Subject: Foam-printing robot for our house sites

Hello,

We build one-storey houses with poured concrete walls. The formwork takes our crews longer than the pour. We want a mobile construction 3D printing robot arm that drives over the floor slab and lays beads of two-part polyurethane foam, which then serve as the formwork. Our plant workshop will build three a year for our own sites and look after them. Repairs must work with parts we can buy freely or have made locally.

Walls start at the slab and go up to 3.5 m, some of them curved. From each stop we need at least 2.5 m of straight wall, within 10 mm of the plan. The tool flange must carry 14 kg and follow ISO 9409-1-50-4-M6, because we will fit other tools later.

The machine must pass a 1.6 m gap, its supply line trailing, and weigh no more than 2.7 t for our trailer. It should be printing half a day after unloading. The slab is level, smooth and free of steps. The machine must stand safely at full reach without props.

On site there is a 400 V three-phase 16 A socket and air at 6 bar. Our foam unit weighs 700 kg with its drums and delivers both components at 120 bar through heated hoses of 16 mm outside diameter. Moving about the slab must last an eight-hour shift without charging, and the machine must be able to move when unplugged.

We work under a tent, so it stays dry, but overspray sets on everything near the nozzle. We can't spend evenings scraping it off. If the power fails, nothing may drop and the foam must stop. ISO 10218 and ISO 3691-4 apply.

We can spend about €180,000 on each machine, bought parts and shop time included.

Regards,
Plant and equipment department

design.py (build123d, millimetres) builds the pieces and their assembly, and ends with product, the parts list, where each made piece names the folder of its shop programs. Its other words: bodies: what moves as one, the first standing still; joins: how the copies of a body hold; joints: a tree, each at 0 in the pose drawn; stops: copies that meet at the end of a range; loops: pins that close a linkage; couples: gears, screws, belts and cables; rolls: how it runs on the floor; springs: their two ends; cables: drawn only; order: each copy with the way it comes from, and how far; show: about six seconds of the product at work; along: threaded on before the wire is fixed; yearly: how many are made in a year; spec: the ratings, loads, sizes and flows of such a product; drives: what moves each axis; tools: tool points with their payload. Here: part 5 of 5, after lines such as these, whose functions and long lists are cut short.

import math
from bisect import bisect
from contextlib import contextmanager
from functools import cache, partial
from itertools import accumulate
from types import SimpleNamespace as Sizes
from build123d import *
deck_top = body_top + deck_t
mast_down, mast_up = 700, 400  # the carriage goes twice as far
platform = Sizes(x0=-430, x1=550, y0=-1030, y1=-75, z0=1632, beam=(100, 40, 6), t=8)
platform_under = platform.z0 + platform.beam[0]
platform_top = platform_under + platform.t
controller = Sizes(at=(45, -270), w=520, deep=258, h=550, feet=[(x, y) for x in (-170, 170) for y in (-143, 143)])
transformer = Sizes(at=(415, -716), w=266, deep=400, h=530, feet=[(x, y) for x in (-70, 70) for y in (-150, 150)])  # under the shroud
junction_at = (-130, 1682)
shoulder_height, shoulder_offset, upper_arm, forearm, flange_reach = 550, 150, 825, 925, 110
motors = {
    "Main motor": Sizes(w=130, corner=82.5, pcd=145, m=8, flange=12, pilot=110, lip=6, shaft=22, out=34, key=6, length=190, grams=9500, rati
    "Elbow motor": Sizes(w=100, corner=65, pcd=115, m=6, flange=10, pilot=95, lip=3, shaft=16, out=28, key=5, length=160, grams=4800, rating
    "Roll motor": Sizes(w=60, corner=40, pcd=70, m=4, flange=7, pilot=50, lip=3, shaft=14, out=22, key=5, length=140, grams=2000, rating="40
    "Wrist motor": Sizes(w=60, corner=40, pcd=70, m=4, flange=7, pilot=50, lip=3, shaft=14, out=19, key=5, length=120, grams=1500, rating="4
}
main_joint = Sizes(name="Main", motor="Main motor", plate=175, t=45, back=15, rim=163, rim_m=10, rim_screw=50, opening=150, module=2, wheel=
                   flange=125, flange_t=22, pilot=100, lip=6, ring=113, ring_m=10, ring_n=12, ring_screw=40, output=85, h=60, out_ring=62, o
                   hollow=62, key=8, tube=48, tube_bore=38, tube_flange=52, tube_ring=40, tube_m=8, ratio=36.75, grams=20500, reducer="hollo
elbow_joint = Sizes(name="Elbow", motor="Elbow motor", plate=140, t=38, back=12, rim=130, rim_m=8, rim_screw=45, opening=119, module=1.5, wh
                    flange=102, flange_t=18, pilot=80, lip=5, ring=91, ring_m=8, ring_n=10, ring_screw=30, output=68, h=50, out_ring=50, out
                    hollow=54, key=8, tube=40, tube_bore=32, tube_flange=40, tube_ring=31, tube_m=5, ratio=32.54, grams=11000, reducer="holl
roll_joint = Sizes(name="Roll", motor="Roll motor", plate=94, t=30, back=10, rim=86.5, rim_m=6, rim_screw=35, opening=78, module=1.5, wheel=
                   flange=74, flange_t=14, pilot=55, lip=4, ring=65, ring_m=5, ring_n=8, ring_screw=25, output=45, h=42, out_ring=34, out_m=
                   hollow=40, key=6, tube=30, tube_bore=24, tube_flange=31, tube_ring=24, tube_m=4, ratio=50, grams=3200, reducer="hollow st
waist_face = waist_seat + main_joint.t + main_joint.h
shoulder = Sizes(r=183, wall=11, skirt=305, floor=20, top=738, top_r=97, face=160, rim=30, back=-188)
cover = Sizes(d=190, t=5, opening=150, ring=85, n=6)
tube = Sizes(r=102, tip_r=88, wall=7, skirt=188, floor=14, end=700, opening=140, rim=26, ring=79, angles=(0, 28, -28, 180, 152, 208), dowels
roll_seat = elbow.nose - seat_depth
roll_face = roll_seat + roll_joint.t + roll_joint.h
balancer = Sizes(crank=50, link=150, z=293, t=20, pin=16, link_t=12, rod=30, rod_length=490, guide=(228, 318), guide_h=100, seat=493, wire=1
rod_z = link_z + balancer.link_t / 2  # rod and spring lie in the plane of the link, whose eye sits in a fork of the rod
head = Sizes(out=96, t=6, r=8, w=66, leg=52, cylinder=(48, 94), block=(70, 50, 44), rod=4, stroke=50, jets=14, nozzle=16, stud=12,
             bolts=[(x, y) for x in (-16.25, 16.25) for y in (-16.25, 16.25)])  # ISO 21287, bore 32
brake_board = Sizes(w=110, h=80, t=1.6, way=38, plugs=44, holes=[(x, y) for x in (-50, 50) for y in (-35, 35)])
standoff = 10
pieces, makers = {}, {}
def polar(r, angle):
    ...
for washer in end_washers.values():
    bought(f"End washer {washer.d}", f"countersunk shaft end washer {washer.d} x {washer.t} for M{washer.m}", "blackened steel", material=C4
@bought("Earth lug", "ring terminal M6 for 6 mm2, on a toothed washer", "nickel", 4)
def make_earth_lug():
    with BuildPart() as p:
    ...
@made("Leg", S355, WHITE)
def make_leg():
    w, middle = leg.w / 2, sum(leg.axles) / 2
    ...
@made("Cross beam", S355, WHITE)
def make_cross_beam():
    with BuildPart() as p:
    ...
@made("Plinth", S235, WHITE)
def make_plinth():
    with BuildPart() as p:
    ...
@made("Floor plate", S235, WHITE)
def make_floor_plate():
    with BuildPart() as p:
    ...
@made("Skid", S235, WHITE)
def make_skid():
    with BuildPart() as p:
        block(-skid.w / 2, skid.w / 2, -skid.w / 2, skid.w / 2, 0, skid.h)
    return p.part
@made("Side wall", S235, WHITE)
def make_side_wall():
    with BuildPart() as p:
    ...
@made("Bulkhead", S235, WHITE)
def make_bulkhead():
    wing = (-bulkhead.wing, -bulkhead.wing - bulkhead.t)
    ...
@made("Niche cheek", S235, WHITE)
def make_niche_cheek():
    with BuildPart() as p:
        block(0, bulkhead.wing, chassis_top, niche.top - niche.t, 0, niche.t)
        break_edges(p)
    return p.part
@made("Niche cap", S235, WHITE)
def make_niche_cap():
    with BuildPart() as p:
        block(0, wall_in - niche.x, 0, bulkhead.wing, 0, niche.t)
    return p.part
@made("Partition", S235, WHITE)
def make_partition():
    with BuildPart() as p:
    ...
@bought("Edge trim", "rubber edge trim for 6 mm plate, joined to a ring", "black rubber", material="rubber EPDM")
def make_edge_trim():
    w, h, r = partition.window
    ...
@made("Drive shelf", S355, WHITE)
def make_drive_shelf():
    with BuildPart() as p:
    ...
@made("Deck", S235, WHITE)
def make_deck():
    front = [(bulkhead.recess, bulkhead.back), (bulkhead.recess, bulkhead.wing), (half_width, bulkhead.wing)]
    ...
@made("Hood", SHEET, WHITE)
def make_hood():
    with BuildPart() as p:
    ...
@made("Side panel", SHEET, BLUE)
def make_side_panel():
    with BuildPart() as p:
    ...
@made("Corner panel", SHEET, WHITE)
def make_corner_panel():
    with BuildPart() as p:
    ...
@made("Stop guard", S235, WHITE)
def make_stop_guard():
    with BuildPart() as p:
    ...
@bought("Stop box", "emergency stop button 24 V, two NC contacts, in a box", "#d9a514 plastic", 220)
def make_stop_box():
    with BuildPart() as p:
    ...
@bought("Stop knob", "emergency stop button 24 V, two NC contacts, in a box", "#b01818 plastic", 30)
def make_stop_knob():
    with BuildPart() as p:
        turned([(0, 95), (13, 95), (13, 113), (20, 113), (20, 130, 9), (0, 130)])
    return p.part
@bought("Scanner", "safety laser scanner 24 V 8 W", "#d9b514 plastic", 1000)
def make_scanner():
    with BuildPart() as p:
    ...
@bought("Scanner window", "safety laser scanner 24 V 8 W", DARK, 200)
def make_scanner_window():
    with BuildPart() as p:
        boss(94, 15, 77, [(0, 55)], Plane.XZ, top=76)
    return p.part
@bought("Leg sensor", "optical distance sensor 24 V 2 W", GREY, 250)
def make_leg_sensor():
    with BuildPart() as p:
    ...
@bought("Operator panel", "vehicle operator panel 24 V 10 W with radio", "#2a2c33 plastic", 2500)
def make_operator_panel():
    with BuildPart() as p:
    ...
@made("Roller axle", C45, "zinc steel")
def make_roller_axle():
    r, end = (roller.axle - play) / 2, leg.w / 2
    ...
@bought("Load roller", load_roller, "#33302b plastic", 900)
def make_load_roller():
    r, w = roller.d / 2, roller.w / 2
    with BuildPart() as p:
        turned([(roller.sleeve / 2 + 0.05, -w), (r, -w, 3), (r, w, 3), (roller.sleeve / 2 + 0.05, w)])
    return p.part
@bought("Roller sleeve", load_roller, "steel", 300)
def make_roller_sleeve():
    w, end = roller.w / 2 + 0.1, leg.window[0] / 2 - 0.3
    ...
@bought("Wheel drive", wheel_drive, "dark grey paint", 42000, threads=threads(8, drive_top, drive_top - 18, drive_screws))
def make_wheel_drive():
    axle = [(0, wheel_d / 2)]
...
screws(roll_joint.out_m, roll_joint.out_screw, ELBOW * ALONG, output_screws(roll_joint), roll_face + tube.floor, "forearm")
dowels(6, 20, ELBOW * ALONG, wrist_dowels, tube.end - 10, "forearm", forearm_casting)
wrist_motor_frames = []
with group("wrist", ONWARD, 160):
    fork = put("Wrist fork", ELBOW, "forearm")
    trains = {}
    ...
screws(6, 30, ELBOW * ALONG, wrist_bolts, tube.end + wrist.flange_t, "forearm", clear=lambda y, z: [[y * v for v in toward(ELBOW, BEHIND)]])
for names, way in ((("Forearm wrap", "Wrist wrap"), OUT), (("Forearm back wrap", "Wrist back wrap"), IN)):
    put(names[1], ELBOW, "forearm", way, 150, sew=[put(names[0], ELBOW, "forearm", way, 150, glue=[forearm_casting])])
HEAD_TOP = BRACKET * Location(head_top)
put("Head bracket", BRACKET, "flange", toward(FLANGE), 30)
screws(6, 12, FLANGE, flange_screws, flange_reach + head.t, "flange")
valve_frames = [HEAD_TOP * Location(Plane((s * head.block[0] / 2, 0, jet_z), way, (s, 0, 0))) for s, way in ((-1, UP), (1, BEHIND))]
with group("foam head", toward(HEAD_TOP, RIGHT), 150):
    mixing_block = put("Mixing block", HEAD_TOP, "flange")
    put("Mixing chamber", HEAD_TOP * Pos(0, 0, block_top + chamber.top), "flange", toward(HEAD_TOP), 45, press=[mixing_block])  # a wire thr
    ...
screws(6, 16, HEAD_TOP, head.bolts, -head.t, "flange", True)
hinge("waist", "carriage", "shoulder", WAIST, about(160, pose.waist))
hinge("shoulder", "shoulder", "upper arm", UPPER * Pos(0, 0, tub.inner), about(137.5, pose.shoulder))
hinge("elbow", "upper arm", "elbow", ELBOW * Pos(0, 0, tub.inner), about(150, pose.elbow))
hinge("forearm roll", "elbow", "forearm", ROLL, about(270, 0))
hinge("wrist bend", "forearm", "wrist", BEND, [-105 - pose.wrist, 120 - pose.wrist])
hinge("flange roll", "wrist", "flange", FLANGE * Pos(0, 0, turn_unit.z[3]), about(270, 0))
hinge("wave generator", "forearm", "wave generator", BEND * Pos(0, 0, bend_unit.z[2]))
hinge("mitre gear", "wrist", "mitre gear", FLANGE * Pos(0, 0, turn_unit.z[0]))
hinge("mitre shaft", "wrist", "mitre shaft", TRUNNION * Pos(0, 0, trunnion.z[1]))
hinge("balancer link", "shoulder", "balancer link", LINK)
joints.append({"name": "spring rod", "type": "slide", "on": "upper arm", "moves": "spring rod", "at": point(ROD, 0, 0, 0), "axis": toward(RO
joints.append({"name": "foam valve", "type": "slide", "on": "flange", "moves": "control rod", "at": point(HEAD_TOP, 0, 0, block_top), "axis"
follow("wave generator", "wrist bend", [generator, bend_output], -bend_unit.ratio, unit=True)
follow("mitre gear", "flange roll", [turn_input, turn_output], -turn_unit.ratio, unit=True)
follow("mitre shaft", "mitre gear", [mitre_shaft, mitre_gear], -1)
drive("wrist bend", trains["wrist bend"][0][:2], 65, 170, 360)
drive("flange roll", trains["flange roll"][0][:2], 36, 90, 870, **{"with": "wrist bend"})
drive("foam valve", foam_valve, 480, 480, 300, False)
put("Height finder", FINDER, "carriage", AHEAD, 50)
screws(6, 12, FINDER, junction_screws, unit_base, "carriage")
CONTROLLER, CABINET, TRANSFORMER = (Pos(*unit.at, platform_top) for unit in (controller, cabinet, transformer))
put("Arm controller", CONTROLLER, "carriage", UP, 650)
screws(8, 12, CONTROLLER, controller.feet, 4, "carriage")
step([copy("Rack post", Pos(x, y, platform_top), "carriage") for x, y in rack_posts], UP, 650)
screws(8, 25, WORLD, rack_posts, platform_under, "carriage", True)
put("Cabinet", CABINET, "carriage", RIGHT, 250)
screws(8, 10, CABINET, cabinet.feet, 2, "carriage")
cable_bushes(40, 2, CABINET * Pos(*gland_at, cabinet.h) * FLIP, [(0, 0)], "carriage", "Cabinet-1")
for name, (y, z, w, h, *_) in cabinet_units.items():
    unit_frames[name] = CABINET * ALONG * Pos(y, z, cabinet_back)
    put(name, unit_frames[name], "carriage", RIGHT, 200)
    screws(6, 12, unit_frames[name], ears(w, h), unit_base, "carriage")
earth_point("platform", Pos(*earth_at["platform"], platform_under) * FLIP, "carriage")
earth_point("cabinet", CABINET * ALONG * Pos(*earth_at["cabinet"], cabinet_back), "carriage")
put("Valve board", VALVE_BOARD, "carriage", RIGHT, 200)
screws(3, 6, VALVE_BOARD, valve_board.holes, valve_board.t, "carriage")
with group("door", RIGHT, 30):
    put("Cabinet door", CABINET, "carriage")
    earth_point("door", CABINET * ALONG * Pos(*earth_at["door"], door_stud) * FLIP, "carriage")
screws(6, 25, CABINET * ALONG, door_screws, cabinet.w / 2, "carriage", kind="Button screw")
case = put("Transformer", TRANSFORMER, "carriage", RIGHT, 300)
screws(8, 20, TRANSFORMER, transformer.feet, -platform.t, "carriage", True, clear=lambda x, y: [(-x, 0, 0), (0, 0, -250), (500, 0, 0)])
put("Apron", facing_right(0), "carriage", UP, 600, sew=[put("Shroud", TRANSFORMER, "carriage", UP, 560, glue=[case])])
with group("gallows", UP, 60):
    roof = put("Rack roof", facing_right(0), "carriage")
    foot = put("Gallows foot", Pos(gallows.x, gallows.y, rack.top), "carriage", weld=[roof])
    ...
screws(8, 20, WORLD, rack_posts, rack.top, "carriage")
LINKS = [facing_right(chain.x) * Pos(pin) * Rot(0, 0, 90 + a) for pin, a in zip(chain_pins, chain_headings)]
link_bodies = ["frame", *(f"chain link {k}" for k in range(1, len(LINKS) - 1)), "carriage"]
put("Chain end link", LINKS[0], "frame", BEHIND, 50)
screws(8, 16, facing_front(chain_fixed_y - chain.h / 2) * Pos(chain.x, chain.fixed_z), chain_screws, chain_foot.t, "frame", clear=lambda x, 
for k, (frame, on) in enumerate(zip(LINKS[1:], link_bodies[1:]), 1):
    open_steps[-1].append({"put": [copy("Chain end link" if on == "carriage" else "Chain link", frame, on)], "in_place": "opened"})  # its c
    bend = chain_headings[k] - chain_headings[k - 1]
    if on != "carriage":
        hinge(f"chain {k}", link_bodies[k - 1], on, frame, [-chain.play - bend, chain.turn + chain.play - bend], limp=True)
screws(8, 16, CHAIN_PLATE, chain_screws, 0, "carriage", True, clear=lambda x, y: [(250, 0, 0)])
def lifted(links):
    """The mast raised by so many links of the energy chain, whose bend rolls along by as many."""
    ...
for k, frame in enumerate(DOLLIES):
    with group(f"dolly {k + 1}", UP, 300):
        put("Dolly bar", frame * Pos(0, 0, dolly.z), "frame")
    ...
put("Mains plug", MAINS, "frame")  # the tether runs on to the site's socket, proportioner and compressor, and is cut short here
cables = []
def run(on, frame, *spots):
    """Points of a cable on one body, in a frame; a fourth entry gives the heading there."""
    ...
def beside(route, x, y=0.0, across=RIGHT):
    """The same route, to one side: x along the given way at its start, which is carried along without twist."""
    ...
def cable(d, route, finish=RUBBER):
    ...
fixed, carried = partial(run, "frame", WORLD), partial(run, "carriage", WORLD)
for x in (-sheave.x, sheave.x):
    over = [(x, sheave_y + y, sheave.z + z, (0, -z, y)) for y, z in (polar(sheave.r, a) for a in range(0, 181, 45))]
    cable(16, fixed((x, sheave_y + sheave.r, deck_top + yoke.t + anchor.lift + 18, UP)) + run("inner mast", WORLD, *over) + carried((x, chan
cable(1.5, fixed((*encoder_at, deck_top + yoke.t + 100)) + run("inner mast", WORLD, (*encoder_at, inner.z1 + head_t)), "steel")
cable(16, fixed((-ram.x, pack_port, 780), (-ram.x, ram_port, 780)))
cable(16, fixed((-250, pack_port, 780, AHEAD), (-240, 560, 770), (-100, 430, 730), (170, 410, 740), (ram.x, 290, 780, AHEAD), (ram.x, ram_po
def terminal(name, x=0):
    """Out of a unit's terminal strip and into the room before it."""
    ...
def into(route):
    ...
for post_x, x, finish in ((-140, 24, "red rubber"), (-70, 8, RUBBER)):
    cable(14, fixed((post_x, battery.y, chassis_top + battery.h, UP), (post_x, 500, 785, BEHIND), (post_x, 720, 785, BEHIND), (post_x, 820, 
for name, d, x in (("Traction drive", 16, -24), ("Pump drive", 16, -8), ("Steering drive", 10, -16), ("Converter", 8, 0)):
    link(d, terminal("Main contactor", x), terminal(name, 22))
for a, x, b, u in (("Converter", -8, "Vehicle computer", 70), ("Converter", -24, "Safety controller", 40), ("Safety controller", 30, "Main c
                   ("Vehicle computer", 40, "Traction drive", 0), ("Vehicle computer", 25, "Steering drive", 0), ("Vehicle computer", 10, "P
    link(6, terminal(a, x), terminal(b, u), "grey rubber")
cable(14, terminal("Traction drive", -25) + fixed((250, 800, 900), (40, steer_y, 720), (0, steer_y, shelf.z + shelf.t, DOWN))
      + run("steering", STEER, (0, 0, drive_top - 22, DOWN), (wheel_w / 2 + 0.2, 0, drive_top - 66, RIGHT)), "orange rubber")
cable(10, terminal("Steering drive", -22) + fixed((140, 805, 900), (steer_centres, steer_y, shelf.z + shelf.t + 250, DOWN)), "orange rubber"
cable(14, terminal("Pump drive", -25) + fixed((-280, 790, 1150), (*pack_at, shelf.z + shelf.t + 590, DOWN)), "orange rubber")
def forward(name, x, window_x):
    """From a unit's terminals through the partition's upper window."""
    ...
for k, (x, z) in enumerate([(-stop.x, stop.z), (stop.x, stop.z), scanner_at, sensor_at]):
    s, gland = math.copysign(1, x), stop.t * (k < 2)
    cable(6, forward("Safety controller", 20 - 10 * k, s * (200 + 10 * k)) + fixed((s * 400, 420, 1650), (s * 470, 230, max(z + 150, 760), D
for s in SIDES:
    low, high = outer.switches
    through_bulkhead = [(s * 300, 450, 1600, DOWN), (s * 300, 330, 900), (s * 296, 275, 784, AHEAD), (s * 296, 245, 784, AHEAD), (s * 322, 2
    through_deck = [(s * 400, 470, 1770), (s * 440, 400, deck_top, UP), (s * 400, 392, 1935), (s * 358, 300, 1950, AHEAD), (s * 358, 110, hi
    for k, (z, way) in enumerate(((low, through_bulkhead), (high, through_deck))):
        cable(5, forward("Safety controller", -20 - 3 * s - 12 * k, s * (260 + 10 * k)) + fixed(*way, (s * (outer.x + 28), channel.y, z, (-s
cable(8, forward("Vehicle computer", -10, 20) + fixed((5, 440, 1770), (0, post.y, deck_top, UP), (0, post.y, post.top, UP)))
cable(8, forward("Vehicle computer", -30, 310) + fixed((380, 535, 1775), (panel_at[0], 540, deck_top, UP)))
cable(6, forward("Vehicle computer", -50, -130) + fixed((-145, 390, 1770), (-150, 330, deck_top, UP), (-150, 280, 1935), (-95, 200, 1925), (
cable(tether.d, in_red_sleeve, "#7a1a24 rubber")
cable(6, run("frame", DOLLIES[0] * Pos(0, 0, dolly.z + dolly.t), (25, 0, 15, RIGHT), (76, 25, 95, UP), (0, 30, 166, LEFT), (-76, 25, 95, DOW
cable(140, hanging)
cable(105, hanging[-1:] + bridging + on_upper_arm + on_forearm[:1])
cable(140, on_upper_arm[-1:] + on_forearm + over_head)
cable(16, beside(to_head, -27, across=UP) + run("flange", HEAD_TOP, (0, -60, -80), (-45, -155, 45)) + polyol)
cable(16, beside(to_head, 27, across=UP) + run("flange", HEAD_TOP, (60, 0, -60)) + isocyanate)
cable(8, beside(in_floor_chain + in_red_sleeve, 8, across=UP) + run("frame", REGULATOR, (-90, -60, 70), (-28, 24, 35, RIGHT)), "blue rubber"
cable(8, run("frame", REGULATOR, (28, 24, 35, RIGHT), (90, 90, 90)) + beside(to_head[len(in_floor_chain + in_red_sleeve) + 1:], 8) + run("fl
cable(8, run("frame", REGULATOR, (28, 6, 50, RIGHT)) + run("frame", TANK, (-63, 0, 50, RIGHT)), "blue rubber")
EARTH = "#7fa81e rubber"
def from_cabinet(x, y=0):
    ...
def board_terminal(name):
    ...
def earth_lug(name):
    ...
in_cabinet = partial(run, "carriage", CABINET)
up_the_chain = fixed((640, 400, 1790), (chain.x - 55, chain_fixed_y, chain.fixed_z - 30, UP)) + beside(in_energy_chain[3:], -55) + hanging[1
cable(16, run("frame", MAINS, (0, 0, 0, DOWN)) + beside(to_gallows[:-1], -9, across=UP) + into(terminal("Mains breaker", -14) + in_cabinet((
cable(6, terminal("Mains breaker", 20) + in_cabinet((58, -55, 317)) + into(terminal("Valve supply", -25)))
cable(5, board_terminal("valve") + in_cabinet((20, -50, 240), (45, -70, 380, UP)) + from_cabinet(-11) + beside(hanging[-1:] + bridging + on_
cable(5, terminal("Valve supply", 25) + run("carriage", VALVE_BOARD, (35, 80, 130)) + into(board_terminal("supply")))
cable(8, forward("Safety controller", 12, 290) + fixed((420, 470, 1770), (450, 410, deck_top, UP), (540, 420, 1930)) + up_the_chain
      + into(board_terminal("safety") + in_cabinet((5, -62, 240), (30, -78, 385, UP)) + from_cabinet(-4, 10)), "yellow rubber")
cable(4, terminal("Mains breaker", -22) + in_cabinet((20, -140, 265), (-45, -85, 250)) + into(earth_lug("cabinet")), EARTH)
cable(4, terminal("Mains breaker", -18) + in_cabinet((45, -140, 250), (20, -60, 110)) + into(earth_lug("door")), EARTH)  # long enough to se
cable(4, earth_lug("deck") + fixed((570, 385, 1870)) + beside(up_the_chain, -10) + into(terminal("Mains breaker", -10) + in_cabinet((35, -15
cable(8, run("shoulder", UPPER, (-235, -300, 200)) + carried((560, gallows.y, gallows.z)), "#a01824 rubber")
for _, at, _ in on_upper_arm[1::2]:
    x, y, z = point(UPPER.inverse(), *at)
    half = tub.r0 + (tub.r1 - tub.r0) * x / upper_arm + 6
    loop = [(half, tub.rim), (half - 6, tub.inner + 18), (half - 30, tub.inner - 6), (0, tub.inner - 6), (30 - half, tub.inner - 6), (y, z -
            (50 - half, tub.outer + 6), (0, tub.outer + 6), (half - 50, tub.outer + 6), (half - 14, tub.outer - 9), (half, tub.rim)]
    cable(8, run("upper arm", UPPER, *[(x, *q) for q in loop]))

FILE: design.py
# On the platform.
under_deck, controller_front = platform.z0 + 45, controller.at[1] - controller.deep / 2


def to_controller(x, y=0):
    return carried((45 + x, -482 + y, platform_under, UP), (45 + x, controller_front, platform_top + 70 - y, BEHIND))


def down_from_cabinet(x, y=0):
    return in_cabinet((x, y, 20, DOWN), (x, y, -platform.t - 4, DOWN)) + carried((400 + x, -400, under_deck - 15))


cable(4, terminal("Mains breaker", -6) + in_cabinet((30, -90, 200), (-2, 5, 90)) + down_from_cabinet(-3, 11)[:2] + carried((440, -280, platform_under - 30, LEFT)) + into(earth_lug("platform"))[1:], EARTH)
cable(14, terminal("Mains breaker", 6) + in_cabinet((55, -70, 220)) + down_from_cabinet(8) + carried((410, -630, under_deck - 10), (transformer.at[0] + 8, transformer.at[1], platform_top, UP)))
cable(14, carried((transformer.at[0] - 9, transformer.at[1], platform_top, DOWN), (340, -630, under_deck - 5), (170, -568, under_deck, LEFT), (130, -562, under_deck, LEFT)) + to_controller(9))
cable(6, board_terminal("command") + run("carriage", CABINET, (5, 20, 90)) + down_from_cabinet(-10) + carried((170, -546, under_deck + 8, LEFT), (130, -546, under_deck + 8, LEFT)) + to_controller(-4), "grey rubber")
cable(6, carried((junction_at[0] + 40, platform.y0, junction_at[1], BEHIND), (junction_at[0] + 40, -960, junction_at[1], BEHIND), (20, -560, under_deck)) + to_controller(-12), "grey rubber")
# The arm controller's two-channel stop and its network cable pass through the cabinet
cable(6, forward("Safety controller", 2, 300) + fixed((432, 478, 1770), (452, 392, deck_top, UP), (540, 405, 1930)) + beside(up_the_chain, 9) + into(from_cabinet(-5, -2))
      + in_cabinet((35, -100, 365), (70, -40, 250), (10, -5, 90)) + down_from_cabinet(-3, -4) + carried((170, -545, under_deck - 3, LEFT), (130, -545, under_deck - 3, LEFT)) + to_controller(-4, 9), "yellow rubber")
cable(6, forward("Vehicle computer", -70, 280) + fixed((405, 470, 1770), (434, 414, deck_top, UP), (540, 435, 1930)) + beside(up_the_chain, -18) + into(from_cabinet(4, -12))
      + in_cabinet((42, -112, 365), (74, -52, 250), (14, -14, 90)) + down_from_cabinet(0, -12) + carried((170, -552, under_deck - 12, LEFT), (130, -552, under_deck - 12, LEFT)) + to_controller(-4, -8), "grey rubber")
cable(24, run("carriage", CONTROLLER, (60, -controller.deep / 2 - 22, 140, AHEAD), (-20, -290, 140, LEFT)) + run("carriage", PLATE, (-56, 0, cover.t + 48, RIGHT)))

# In the arm: one hybrid cable a motor, from the base's socket through the hollow joints.
from_socket = run("carriage", PLATE, (0, 0, -4, DOWN), (0, 0, -45, DOWN))
through_waist = run("carriage", BASE, (-70, 0, 135), (0, 0, 215, UP)) + run("shoulder", SHOULDER, (waist_face + shoulder.floor + 8, 0, 0, RIGHT))
through_shoulder = run("shoulder", SHOULDER, (440, 35, -45), (475, 130, -70), (535, 162, -20), (shoulder_height, shoulder_offset, 70, UP), (shoulder_height, shoulder_offset, balancer.z + balancer.t + 8, UP))
through_shoulder += run("upper arm", UPPER, (50, 0, 358, RIGHT), (200, 45, 370, RIGHT), (upper_arm - 190, 45, 370, RIGHT), (upper_arm - 55, 15, 362), (upper_arm, 0, 300, DOWN)) + run("elbow", ELBOW, (0, 0, 140, DOWN), (0, 0, 80, DOWN))
through_roll = run("elbow", ELBOW, (75, 0, 0, RIGHT), (roll_seat, 0, 0, RIGHT)) + run("forearm", ELBOW, (roll_face + tube.floor + 10, 0, 0, RIGHT))
coil = Sizes(r=55, x=375, pitch=24, degrees=990)  # of the wrist motors' cables: it winds and unwinds as the forearm rolls
through_roll += run("forearm", ELBOW, (330, 25, -40), (360, 45, -30), *[(coil.x + coil.pitch * a / 360, *polar(coil.r, a)) for a in range(0, coil.degrees + 1, 45)], (460, 30, -45), (505, 30, -25))


def plug(on, frame, motor):
    rear = -motors[motor].length - 12
    return run(on, frame, (0, 0, rear - 12, UP), (0, 0, rear, UP))


to_elbow = from_socket + through_waist + through_shoulder
strands = [(0, 4), (0, -4), (7, 0), (-7, 0), (7, 8), (-7, -8)]  # each cable's place in the bundle
motor_runs = [
    (to_elbow + through_roll, plug("forearm", wrist_motor_frames[0], "Wrist motor")),
    (to_elbow + through_roll, plug("forearm", wrist_motor_frames[1], "Wrist motor")),
    (to_elbow, run("elbow", ELBOW, (-3, -45, 5), (-35, -48, -42), (-52, -18, -49)) + plug("elbow", ROLL * Pos(centres(roll_joint), 0), "Roll motor")),
    (to_elbow, run("elbow", ELBOW, (-3, 45, 0), (-30, 48, -55), (-65, 20, -62)) + plug("elbow", ELBOW_DRIVE * Pos(centres(elbow_joint), 0), "Elbow motor")),
    (from_socket + through_waist, run("shoulder", SHOULDER, (450, 5, -55), (515, 35, -105)) + plug("shoulder", SHOULDER_DRIVE * Pos(centres(main_joint), 0), "Main motor")),
    (from_socket, run("carriage", BASE, (-60, 0, 55), (50, 0, 10, RIGHT)) + plug("carriage", WAIST * Pos(centres(main_joint), 0), "Main motor")),
]
for (trunk, branch), strand in zip(motor_runs, strands):
    cable(8, beside(trunk, *strand) + branch, "orange rubber")
for s in SIDES:  # the brake supply to its board, and the six brake cores back into the motor cables
    cable(4, run("carriage", BRAKE_BOARD, (s * 14, -s * 6, -standoff - 2, UP), (s * 14, -s * 6, 16, UP), (s * 29, -s * 3, 31), (s * brake_board.plugs, 0, 16, DOWN), (s * brake_board.plugs, 0, brake_board.t, DOWN)), "red rubber")

def copies(piece):
    return [makers[piece]().moved(place) for place in places[piece]]


if __name__ == "__main__":
    assembly = Compound(children=[
        *copies("Cross beam"),  # Cross beam
        *copies("Leg"),  # Leg
        *copies("Floor plate"),  # Floor plate
        *copies("Skid"),  # Skid
        *copies("Plinth"),  # Plinth
        *copies("Bulkhead"),  # Bulkhead
        *copies("Side wall"),  # Side wall
        *copies("Partition"),  # Partition
        *copies("Drive shelf"),  # Drive shelf
        *copies("Niche cheek"),  # Niche cheek
        *copies("Niche cap"),  # Niche cap
        *copies("Cable bush 40x5"),  # Cable bush 40x5
        *copies("Cable bush 20x5"),  # Cable bush 20x5
        *copies("Edge trim"),  # Edge trim
        *copies("Load roller"),  # Load roller
        *copies("Roller sleeve"),  # Roller sleeve
        *copies("Roller axle"),  # Roller axle
        *copies("Set screw M8x20"),  # Set screw M8x20
        *copies("Wheel drive"),  # Wheel drive
        *copies("Drive wheel"),  # Drive wheel
        *copies("Steering gear"),  # Steering gear
        *copies("Slewing ring outer"),  # Slewing ring outer
        *copies("Slewing ring inner"),  # Slewing ring inner
        *copies("Screw M8x70"),  # Screw M8x70
        *copies("Screw M8x35"),  # Screw M8x35
        *copies("Steering motor"),  # Steering motor
        *copies("Steering shaft"),  # Steering shaft
        *copies("Steering pinion"),  # Steering pinion
        *copies("End washer 28"),  # End washer 28
        *copies("Countersunk screw M5x16"),  # Countersunk screw M5x16
        *copies("Screw M8x25"),  # Screw M8x25
        *copies("Battery"),  # Battery
        *copies("Screw M10x25"),  # Screw M10x25
        *copies("Power pack"),  # Power pack
        *copies("Traction drive"),  # Traction drive
        *copies("Screw M6x12"),  # Screw M6x12
        *copies("Pump drive"),  # Pump drive
        *copies("Steering drive"),  # Steering drive
        *copies("Main contactor"),  # Main contactor
        *copies("Converter"),  # Converter
        *copies("Vehicle computer"),  # Vehicle computer
        *copies("Safety controller"),  # Safety controller
        *copies("Deck"),  # Deck
        *copies("Post column"),  # Post column
        *copies("Column cap"),  # Column cap
        *copies("Lower post"),  # Lower post
        *copies("Post flange"),  # Post flange
        *copies("Cable bush 60x10"),  # Cable bush 60x10
        *copies("Screw M6x20"),  # Screw M6x20
        *copies("Earth lug"),  # Earth lug
        *copies("Screw M6x8"),  # Screw M6x8
        *copies("Upper post"),  # Upper post
        *copies("Nut M6"),  # Nut M6
        *copies("Navigation laser"),  # Navigation laser
        *copies("Screw M6x16"),  # Screw M6x16
        *copies("Low tie"),  # Low tie
        *copies("Outer upright"),  # Outer upright
        *copies("Mast foot"),  # Mast foot
        *copies("Mast bracket"),  # Mast bracket
        *copies("Lower yoke"),  # Lower yoke
        *copies("Upper yoke"),  # Upper yoke
        *copies("End switch"),  # End switch
        *copies("Screw M16x45"),  # Screw M16x45
        *copies("Screw M10x30"),  # Screw M10x30
        *copies("Screw M12x70"),  # Screw M12x70
        *copies("Nut M12"),  # Nut M12
        *copies("Ram barrel"),  # Ram barrel
        *copies("Ram rod"),  # Ram rod
        *copies("Set screw M8x16"),  # Set screw M8x16
        *copies("Height encoder"),  # Height encoder
        *copies("Chain anchor"),  # Chain anchor
        *copies("Nut M16"),  # Nut M16
        *copies("Crosshead"),  # Crosshead
        *copies("Inner upright"),  # Inner upright
        *copies("Inner tie"),  # Inner tie
        *copies("Roller stub"),  # Roller stub
        *copies("Sheave hanger"),  # Sheave hanger
        *copies("Mast roller"),  # Mast roller
        *copies("Sheave"),  # Sheave
        *copies("Sheave sleeve"),  # Sheave sleeve
        *copies("Screw M16x80"),  # Screw M16x80
        *copies("Lock nut M16"),  # Lock nut M16
        *copies("Carriage back"),  # Carriage back
        *copies("Carriage cheek"),  # Carriage cheek
        *copies("Anchor bar"),  # Anchor bar
        *copies("Platform rib"),  # Platform rib
        *copies("Side beam"),  # Side beam
        *copies("Front beam"),  # Front beam
        *copies("Platform deck"),  # Platform deck
        *copies("Arm seat"),  # Arm seat
        *copies("Foot post"),  # Foot post
        *copies("Foot plate"),  # Foot plate
        *copies("Cable bush 40x8"),  # Cable bush 40x8
        *copies("Cable bush 50x15"),  # Cable bush 50x15
        *copies("Cable bush 16x6"),  # Cable bush 16x6
        *copies("Screw M12x45"),  # Screw M12x45
        *copies("Stop guard"),  # Stop guard
        *copies("Stop box"),  # Stop box
        *copies("Stop knob"),  # Stop knob
        *copies("Screw M5x16"),  # Screw M5x16
        *copies("Scanner"),  # Scanner
        *copies("Scanner window"),  # Scanner window
        *copies("Leg sensor"),  # Leg sensor
        *copies("Screw M5x10"),  # Screw M5x10
        *copies("Operator panel"),  # Operator panel
        *copies("Hood"),  # Hood
        *copies("Side panel"),  # Side panel
        *copies("Corner panel"),  # Corner panel
        *copies("Button screw M6x12"),  # Button screw M6x12
        *copies("Tether bracket"),  # Tether bracket
        *copies("Screw M8x20"),  # Screw M8x20
        *copies("Tether collar"),  # Tether collar
        *copies("Air regulator"),  # Air regulator
        *copies("Air tank"),  # Air tank
        *copies("Chain foot"),  # Chain foot
        *copies("Screw M10x16"),  # Screw M10x16
        *copies("Dowel 8x30"),  # Dowel 8x30
        *copies("Arm base"),  # Arm base
        *copies("Connector gasket"),  # Connector gasket
        *copies("Connector plate"),  # Connector plate
        *copies("Harness socket"),  # Harness socket
        *copies("Screw M4x8"),  # Screw M4x8
        *copies("Standoff"),  # Standoff
        *copies("Brake board"),  # Brake board
        *copies("Screw M3x6"),  # Screw M3x6
        *copies("Base wrap"),  # Base wrap
        *copies("Main gear plate"),  # Main gear plate
        *copies("Main reducer case"),  # Main reducer case
        *copies("Main reducer seal"),  # Main reducer seal
        *copies("Main reducer output"),  # Main reducer output
        *copies("Main reducer input"),  # Main reducer input
        *copies("Main centre gear"),  # Main centre gear
        *copies("Screw M10x40"),  # Screw M10x40
        *copies("Main cable tube"),  # Main cable tube
        *copies("Cable bush 38x12"),  # Cable bush 38x12
        *copies("Main motor stator"),  # Main motor stator
        *copies("Main motor rotor"),  # Main motor rotor
        *copies("Main motor brake"),  # Main motor brake
        *copies("Main motor encoder"),  # Main motor encoder
        *copies("Main pinion"),  # Main pinion
        *copies("Screw M10x50"),  # Screw M10x50
        *copies("Shoulder"),  # Shoulder
        *copies("Screw M10x35"),  # Screw M10x35
        *copies("Crank tube"),  # Crank tube
        *copies("Cable bush 32x12"),  # Cable bush 32x12
        *copies("Round gasket"),  # Round gasket
        *copies("Round cover"),  # Round cover
        *copies("Screw M5x12"),  # Screw M5x12
        *copies("Shoulder wrap"),  # Shoulder wrap
        *copies("Column wrap"),  # Column wrap
        *copies("Skirt wrap"),  # Skirt wrap
        *copies("Barrel wrap"),  # Barrel wrap
        *copies("Upper arm"),  # Upper arm
        *copies("Tube bush"),  # Tube bush
        *copies("Inner arm wrap"),  # Inner arm wrap
        *copies("Elbow"),  # Elbow
        *copies("Elbow gear plate"),  # Elbow gear plate
        *copies("Elbow reducer case"),  # Elbow reducer case
        *copies("Elbow reducer seal"),  # Elbow reducer seal
        *copies("Elbow reducer output"),  # Elbow reducer output
        *copies("Elbow reducer input"),  # Elbow reducer input
        *copies("Elbow centre gear"),  # Elbow centre gear
        *copies("Screw M8x30"),  # Screw M8x30
        *copies("Elbow cable tube"),  # Elbow cable tube
        *copies("Screw M5x20"),  # Screw M5x20
        *copies("Elbow motor stator"),  # Elbow motor stator
        *copies("Elbow motor rotor"),  # Elbow motor rotor
        *copies("Elbow motor brake"),  # Elbow motor brake
        *copies("Elbow motor encoder"),  # Elbow motor encoder
        *copies("Elbow pinion"),  # Elbow pinion
        *copies("End washer 22"),  # End washer 22
        *copies("Screw M8x45"),  # Screw M8x45
        *copies("Roll gear plate"),  # Roll gear plate
        *copies("Roll reducer case"),  # Roll reducer case
        *copies("Roll reducer seal"),  # Roll reducer seal
        *copies("Roll reducer output"),  # Roll reducer output
        *copies("Roll reducer input"),  # Roll reducer input
        *copies("Roll centre gear"),  # Roll centre gear
        *copies("Screw M5x25"),  # Screw M5x25
        *copies("Roll cable tube"),  # Roll cable tube
        *copies("Cable bush 24x12"),  # Cable bush 24x12
        *copies("Screw M4x16"),  # Screw M4x16
        *copies("Roll motor stator"),  # Roll motor stator
        *copies("Roll motor rotor"),  # Roll motor rotor
        *copies("Roll motor brake"),  # Roll motor brake
        *copies("Roll motor encoder"),  # Roll motor encoder
        *copies("Roll pinion"),  # Roll pinion
        *copies("End washer 20"),  # End washer 20
        *copies("Countersunk screw M4x16"),  # Countersunk screw M4x16
        *copies("Screw M6x35"),  # Screw M6x35
        *copies("Elbow wrap"),  # Elbow wrap
        *copies("Elbow collar"),  # Elbow collar
        *copies("Crank key"),  # Crank key
        *copies("Crank"),  # Crank
        *copies("Set screw M8x12"),  # Set screw M8x12
        *copies("Rod guide"),  # Rod guide
        *copies("Rod bush"),  # Rod bush
        *copies("Spring rod"),  # Spring rod
        *copies("Balancer spring"),  # Balancer spring
        *copies("Spring seat"),  # Spring seat
        *copies("Screw M12x55"),  # Screw M12x55
        *copies("Screw M10x80"),  # Screw M10x80
        *copies("Balancer link"),  # Balancer link
        *copies("Link bush"),  # Link bush
        *copies("Balancer pin"),  # Balancer pin
        *copies("Arm gasket"),  # Arm gasket
        *copies("Arm cover"),  # Arm cover
        *copies("Outer arm wrap"),  # Outer arm wrap
        *copies("Forearm"),  # Forearm
        *copies("Screw M6x25"),  # Screw M6x25
        *copies("Dowel 6x20"),  # Dowel 6x20
        *copies("Wrist fork"),  # Wrist fork
        *copies("Angle gearbox"),  # Angle gearbox
        *copies("Angle gearbox input"),  # Angle gearbox input
        *copies("Angle gearbox output"),  # Angle gearbox output
        *copies("Wrist motor stator"),  # Wrist motor stator
        *copies("Wrist motor rotor"),  # Wrist motor rotor
        *copies("Wrist motor brake"),  # Wrist motor brake
        *copies("Wrist motor encoder"),  # Wrist motor encoder
        *copies("Plug shaft"),  # Plug shaft
        *copies("Pulley"),  # Pulley
        *copies("Wrist body"),  # Wrist body
        *copies("Bend reducer case"),  # Bend reducer case
        *copies("Bend reducer output"),  # Bend reducer output
        *copies("Wave generator"),  # Wave generator
        *copies("Turn reducer case"),  # Turn reducer case
        *copies("Turn reducer output"),  # Turn reducer output
        *copies("Turn reducer input"),  # Turn reducer input
        *copies("Mitre gear"),  # Mitre gear
        *copies("Set screw M4x5"),  # Set screw M4x5
        *copies("Trunnion"),  # Trunnion
        *copies("Fork bearing inner"),  # Fork bearing inner
        *copies("Fork bearing outer"),  # Fork bearing outer
        *copies("Mitre bearing inner"),  # Mitre bearing inner
        *copies("Mitre bearing outer"),  # Mitre bearing outer
        *copies("Mitre shaft"),  # Mitre shaft
        *copies("Set screw M5x12"),  # Set screw M5x12
        *copies("Belt"),  # Belt
        *copies("Belt gasket"),  # Belt gasket
        *copies("Belt cover"),  # Belt cover
        *copies("Screw M4x20"),  # Screw M4x20
        *copies("Diamond pin 5x12"),  # Diamond pin 5x12
        *copies("Tool flange"),  # Tool flange
        *copies("Screw M6x30"),  # Screw M6x30
        *copies("Forearm wrap"),  # Forearm wrap
        *copies("Wrist wrap"),  # Wrist wrap
        *copies("Forearm back wrap"),  # Forearm back wrap
        *copies("Wrist back wrap"),  # Wrist back wrap
        *copies("Dowel 6x14"),  # Dowel 6x14
        *copies("Head bracket"),  # Head bracket
        *copies("Mixing block"),  # Mixing block
        *copies("Mixing chamber"),  # Mixing chamber
        *copies("Nozzle"),  # Nozzle
        *copies("Polyol valve"),  # Polyol valve
        *copies("Isocyanate valve"),  # Isocyanate valve
        *copies("Head cylinder"),  # Head cylinder
        *copies("Control rod"),  # Control rod
        *copies("Screw M6x55"),  # Screw M6x55
        *copies("Height finder"),  # Height finder
        *copies("Arm controller"),  # Arm controller
        *copies("Screw M8x12"),  # Screw M8x12
        *copies("Rack post"),  # Rack post
        *copies("Cabinet"),  # Cabinet
        *copies("Screw M8x10"),  # Screw M8x10
        *copies("Cable bush 40x2"),  # Cable bush 40x2
        *copies("Mains breaker"),  # Mains breaker
        *copies("Valve supply"),  # Valve supply
        *copies("Valve board"),  # Valve board
        *copies("Cabinet door"),  # Cabinet door
        *copies("Button screw M6x25"),  # Button screw M6x25
        *copies("Transformer"),  # Transformer
        *copies("Shroud"),  # Shroud
        *copies("Apron"),  # Apron
        *copies("Rack roof"),  # Rack roof
        *copies("Gallows foot"),  # Gallows foot
        *copies("Gallows post"),  # Gallows post
        *copies("Gallows bar"),  # Gallows bar
        *copies("Gallows brace"),  # Gallows brace
        *copies("Chain plate"),  # Chain plate
        *copies("Chain end link"),  # Chain end link
        *copies("Screw M8x16"),  # Screw M8x16
        *copies("Chain link"),  # Chain link
        *copies("Dolly bar"),  # Dolly bar
        *copies("Castor"),  # Castor
        *copies("Sleeve clamp"),  # Sleeve clamp
        *copies("Screw M6x10"),  # Screw M6x10
        *copies("Floor chain"),  # Floor chain
        *copies("Mains plug"),  # Mains plug
    ])

product = {
    "name": "Mobile foam-printing construction robot",
    "yearly": 3,
    "pieces": pieces,
    "bodies": bodies,
    "joins": joins,
    "joints": joints,
    "couples": couples,
    "drives": drives,
    "stops": [{"joint": "mast", "at": at, "between": rams[1][::-1]} for at in (-mast_down, mast_up)] + [{"joint": "foam valve", "at": at, "between": foam_valve[::-1]} for at in (0, head.stroke)],
    "loops": [{"between": ["balancer link", "spring rod"], "at": point(LINK, balancer.link, 0, 0), "axis": OUT}, {"between": link_bodies[-2:], "at": point(LINKS[-1], 0, 0, 0), "axis": list(RIGHT)}],
    "springs": [{"copy": spring, "from": ["upper arm", point(UPPER, balancer.guide[1], 0, rod_z)], "to": ["spring rod", point(ROD, balancer.seat, 0, 0)]}],
    "rolls": {"along": list(AHEAD), "wheels": wheels, "driven_by": "travel"},
    "cables": cables,
    "tools": [{"on": tool, "at": point(FLANGE, 0, 0, flange_reach), "payload_kg": 14}],
    "order": [{"put": open_steps[0][0]["put"]}, *open_steps[0][1:]],
    "show": [
        {"move": {"waist": 25, "shoulder": 4, "elbow": -14, "wrist bend": 10, "flange roll": 20}, "seconds": 1.2},
        {"move": {"foam valve": head.stroke, **lifted(2)}, "seconds": 0.8},
        {"move": {"foam valve": 0, "waist": -30, "shoulder": -8, "elbow": 14, "forearm roll": 15, "wrist bend": -6, "flange roll": -30}, "seconds": 1.6},
        {"move": {"foam valve": head.stroke, **lifted(-1), "shoulder": -25, "elbow": 10, "forearm roll": 0, "wrist bend": 15, "flange roll": 0}, "seconds": 1.4},
        {"move": {"travel": 220, "steering": 12, "foam valve": 0, **lifted(0), "waist": 0, "shoulder": 0, "elbow": 0, "wrist bend": 0}, "seconds": 1.6},
    ],
    "spec": {
        "grams": 2400000,
        "volts": 400,  # from the tether; the vehicle's 48 V battery is a second supply
        "flows": [{"of": "polyurethane resin", "bar": 120, "in": point(frame, 0, -30, 36), "out": point(HEAD_TOP, 0, 0, nozzle_tip - 2), "open": {"foam valve": 0}, "shut": {"foam valve": head.stroke}, "bore": 1.5} for frame in valve_frames],
    },
}
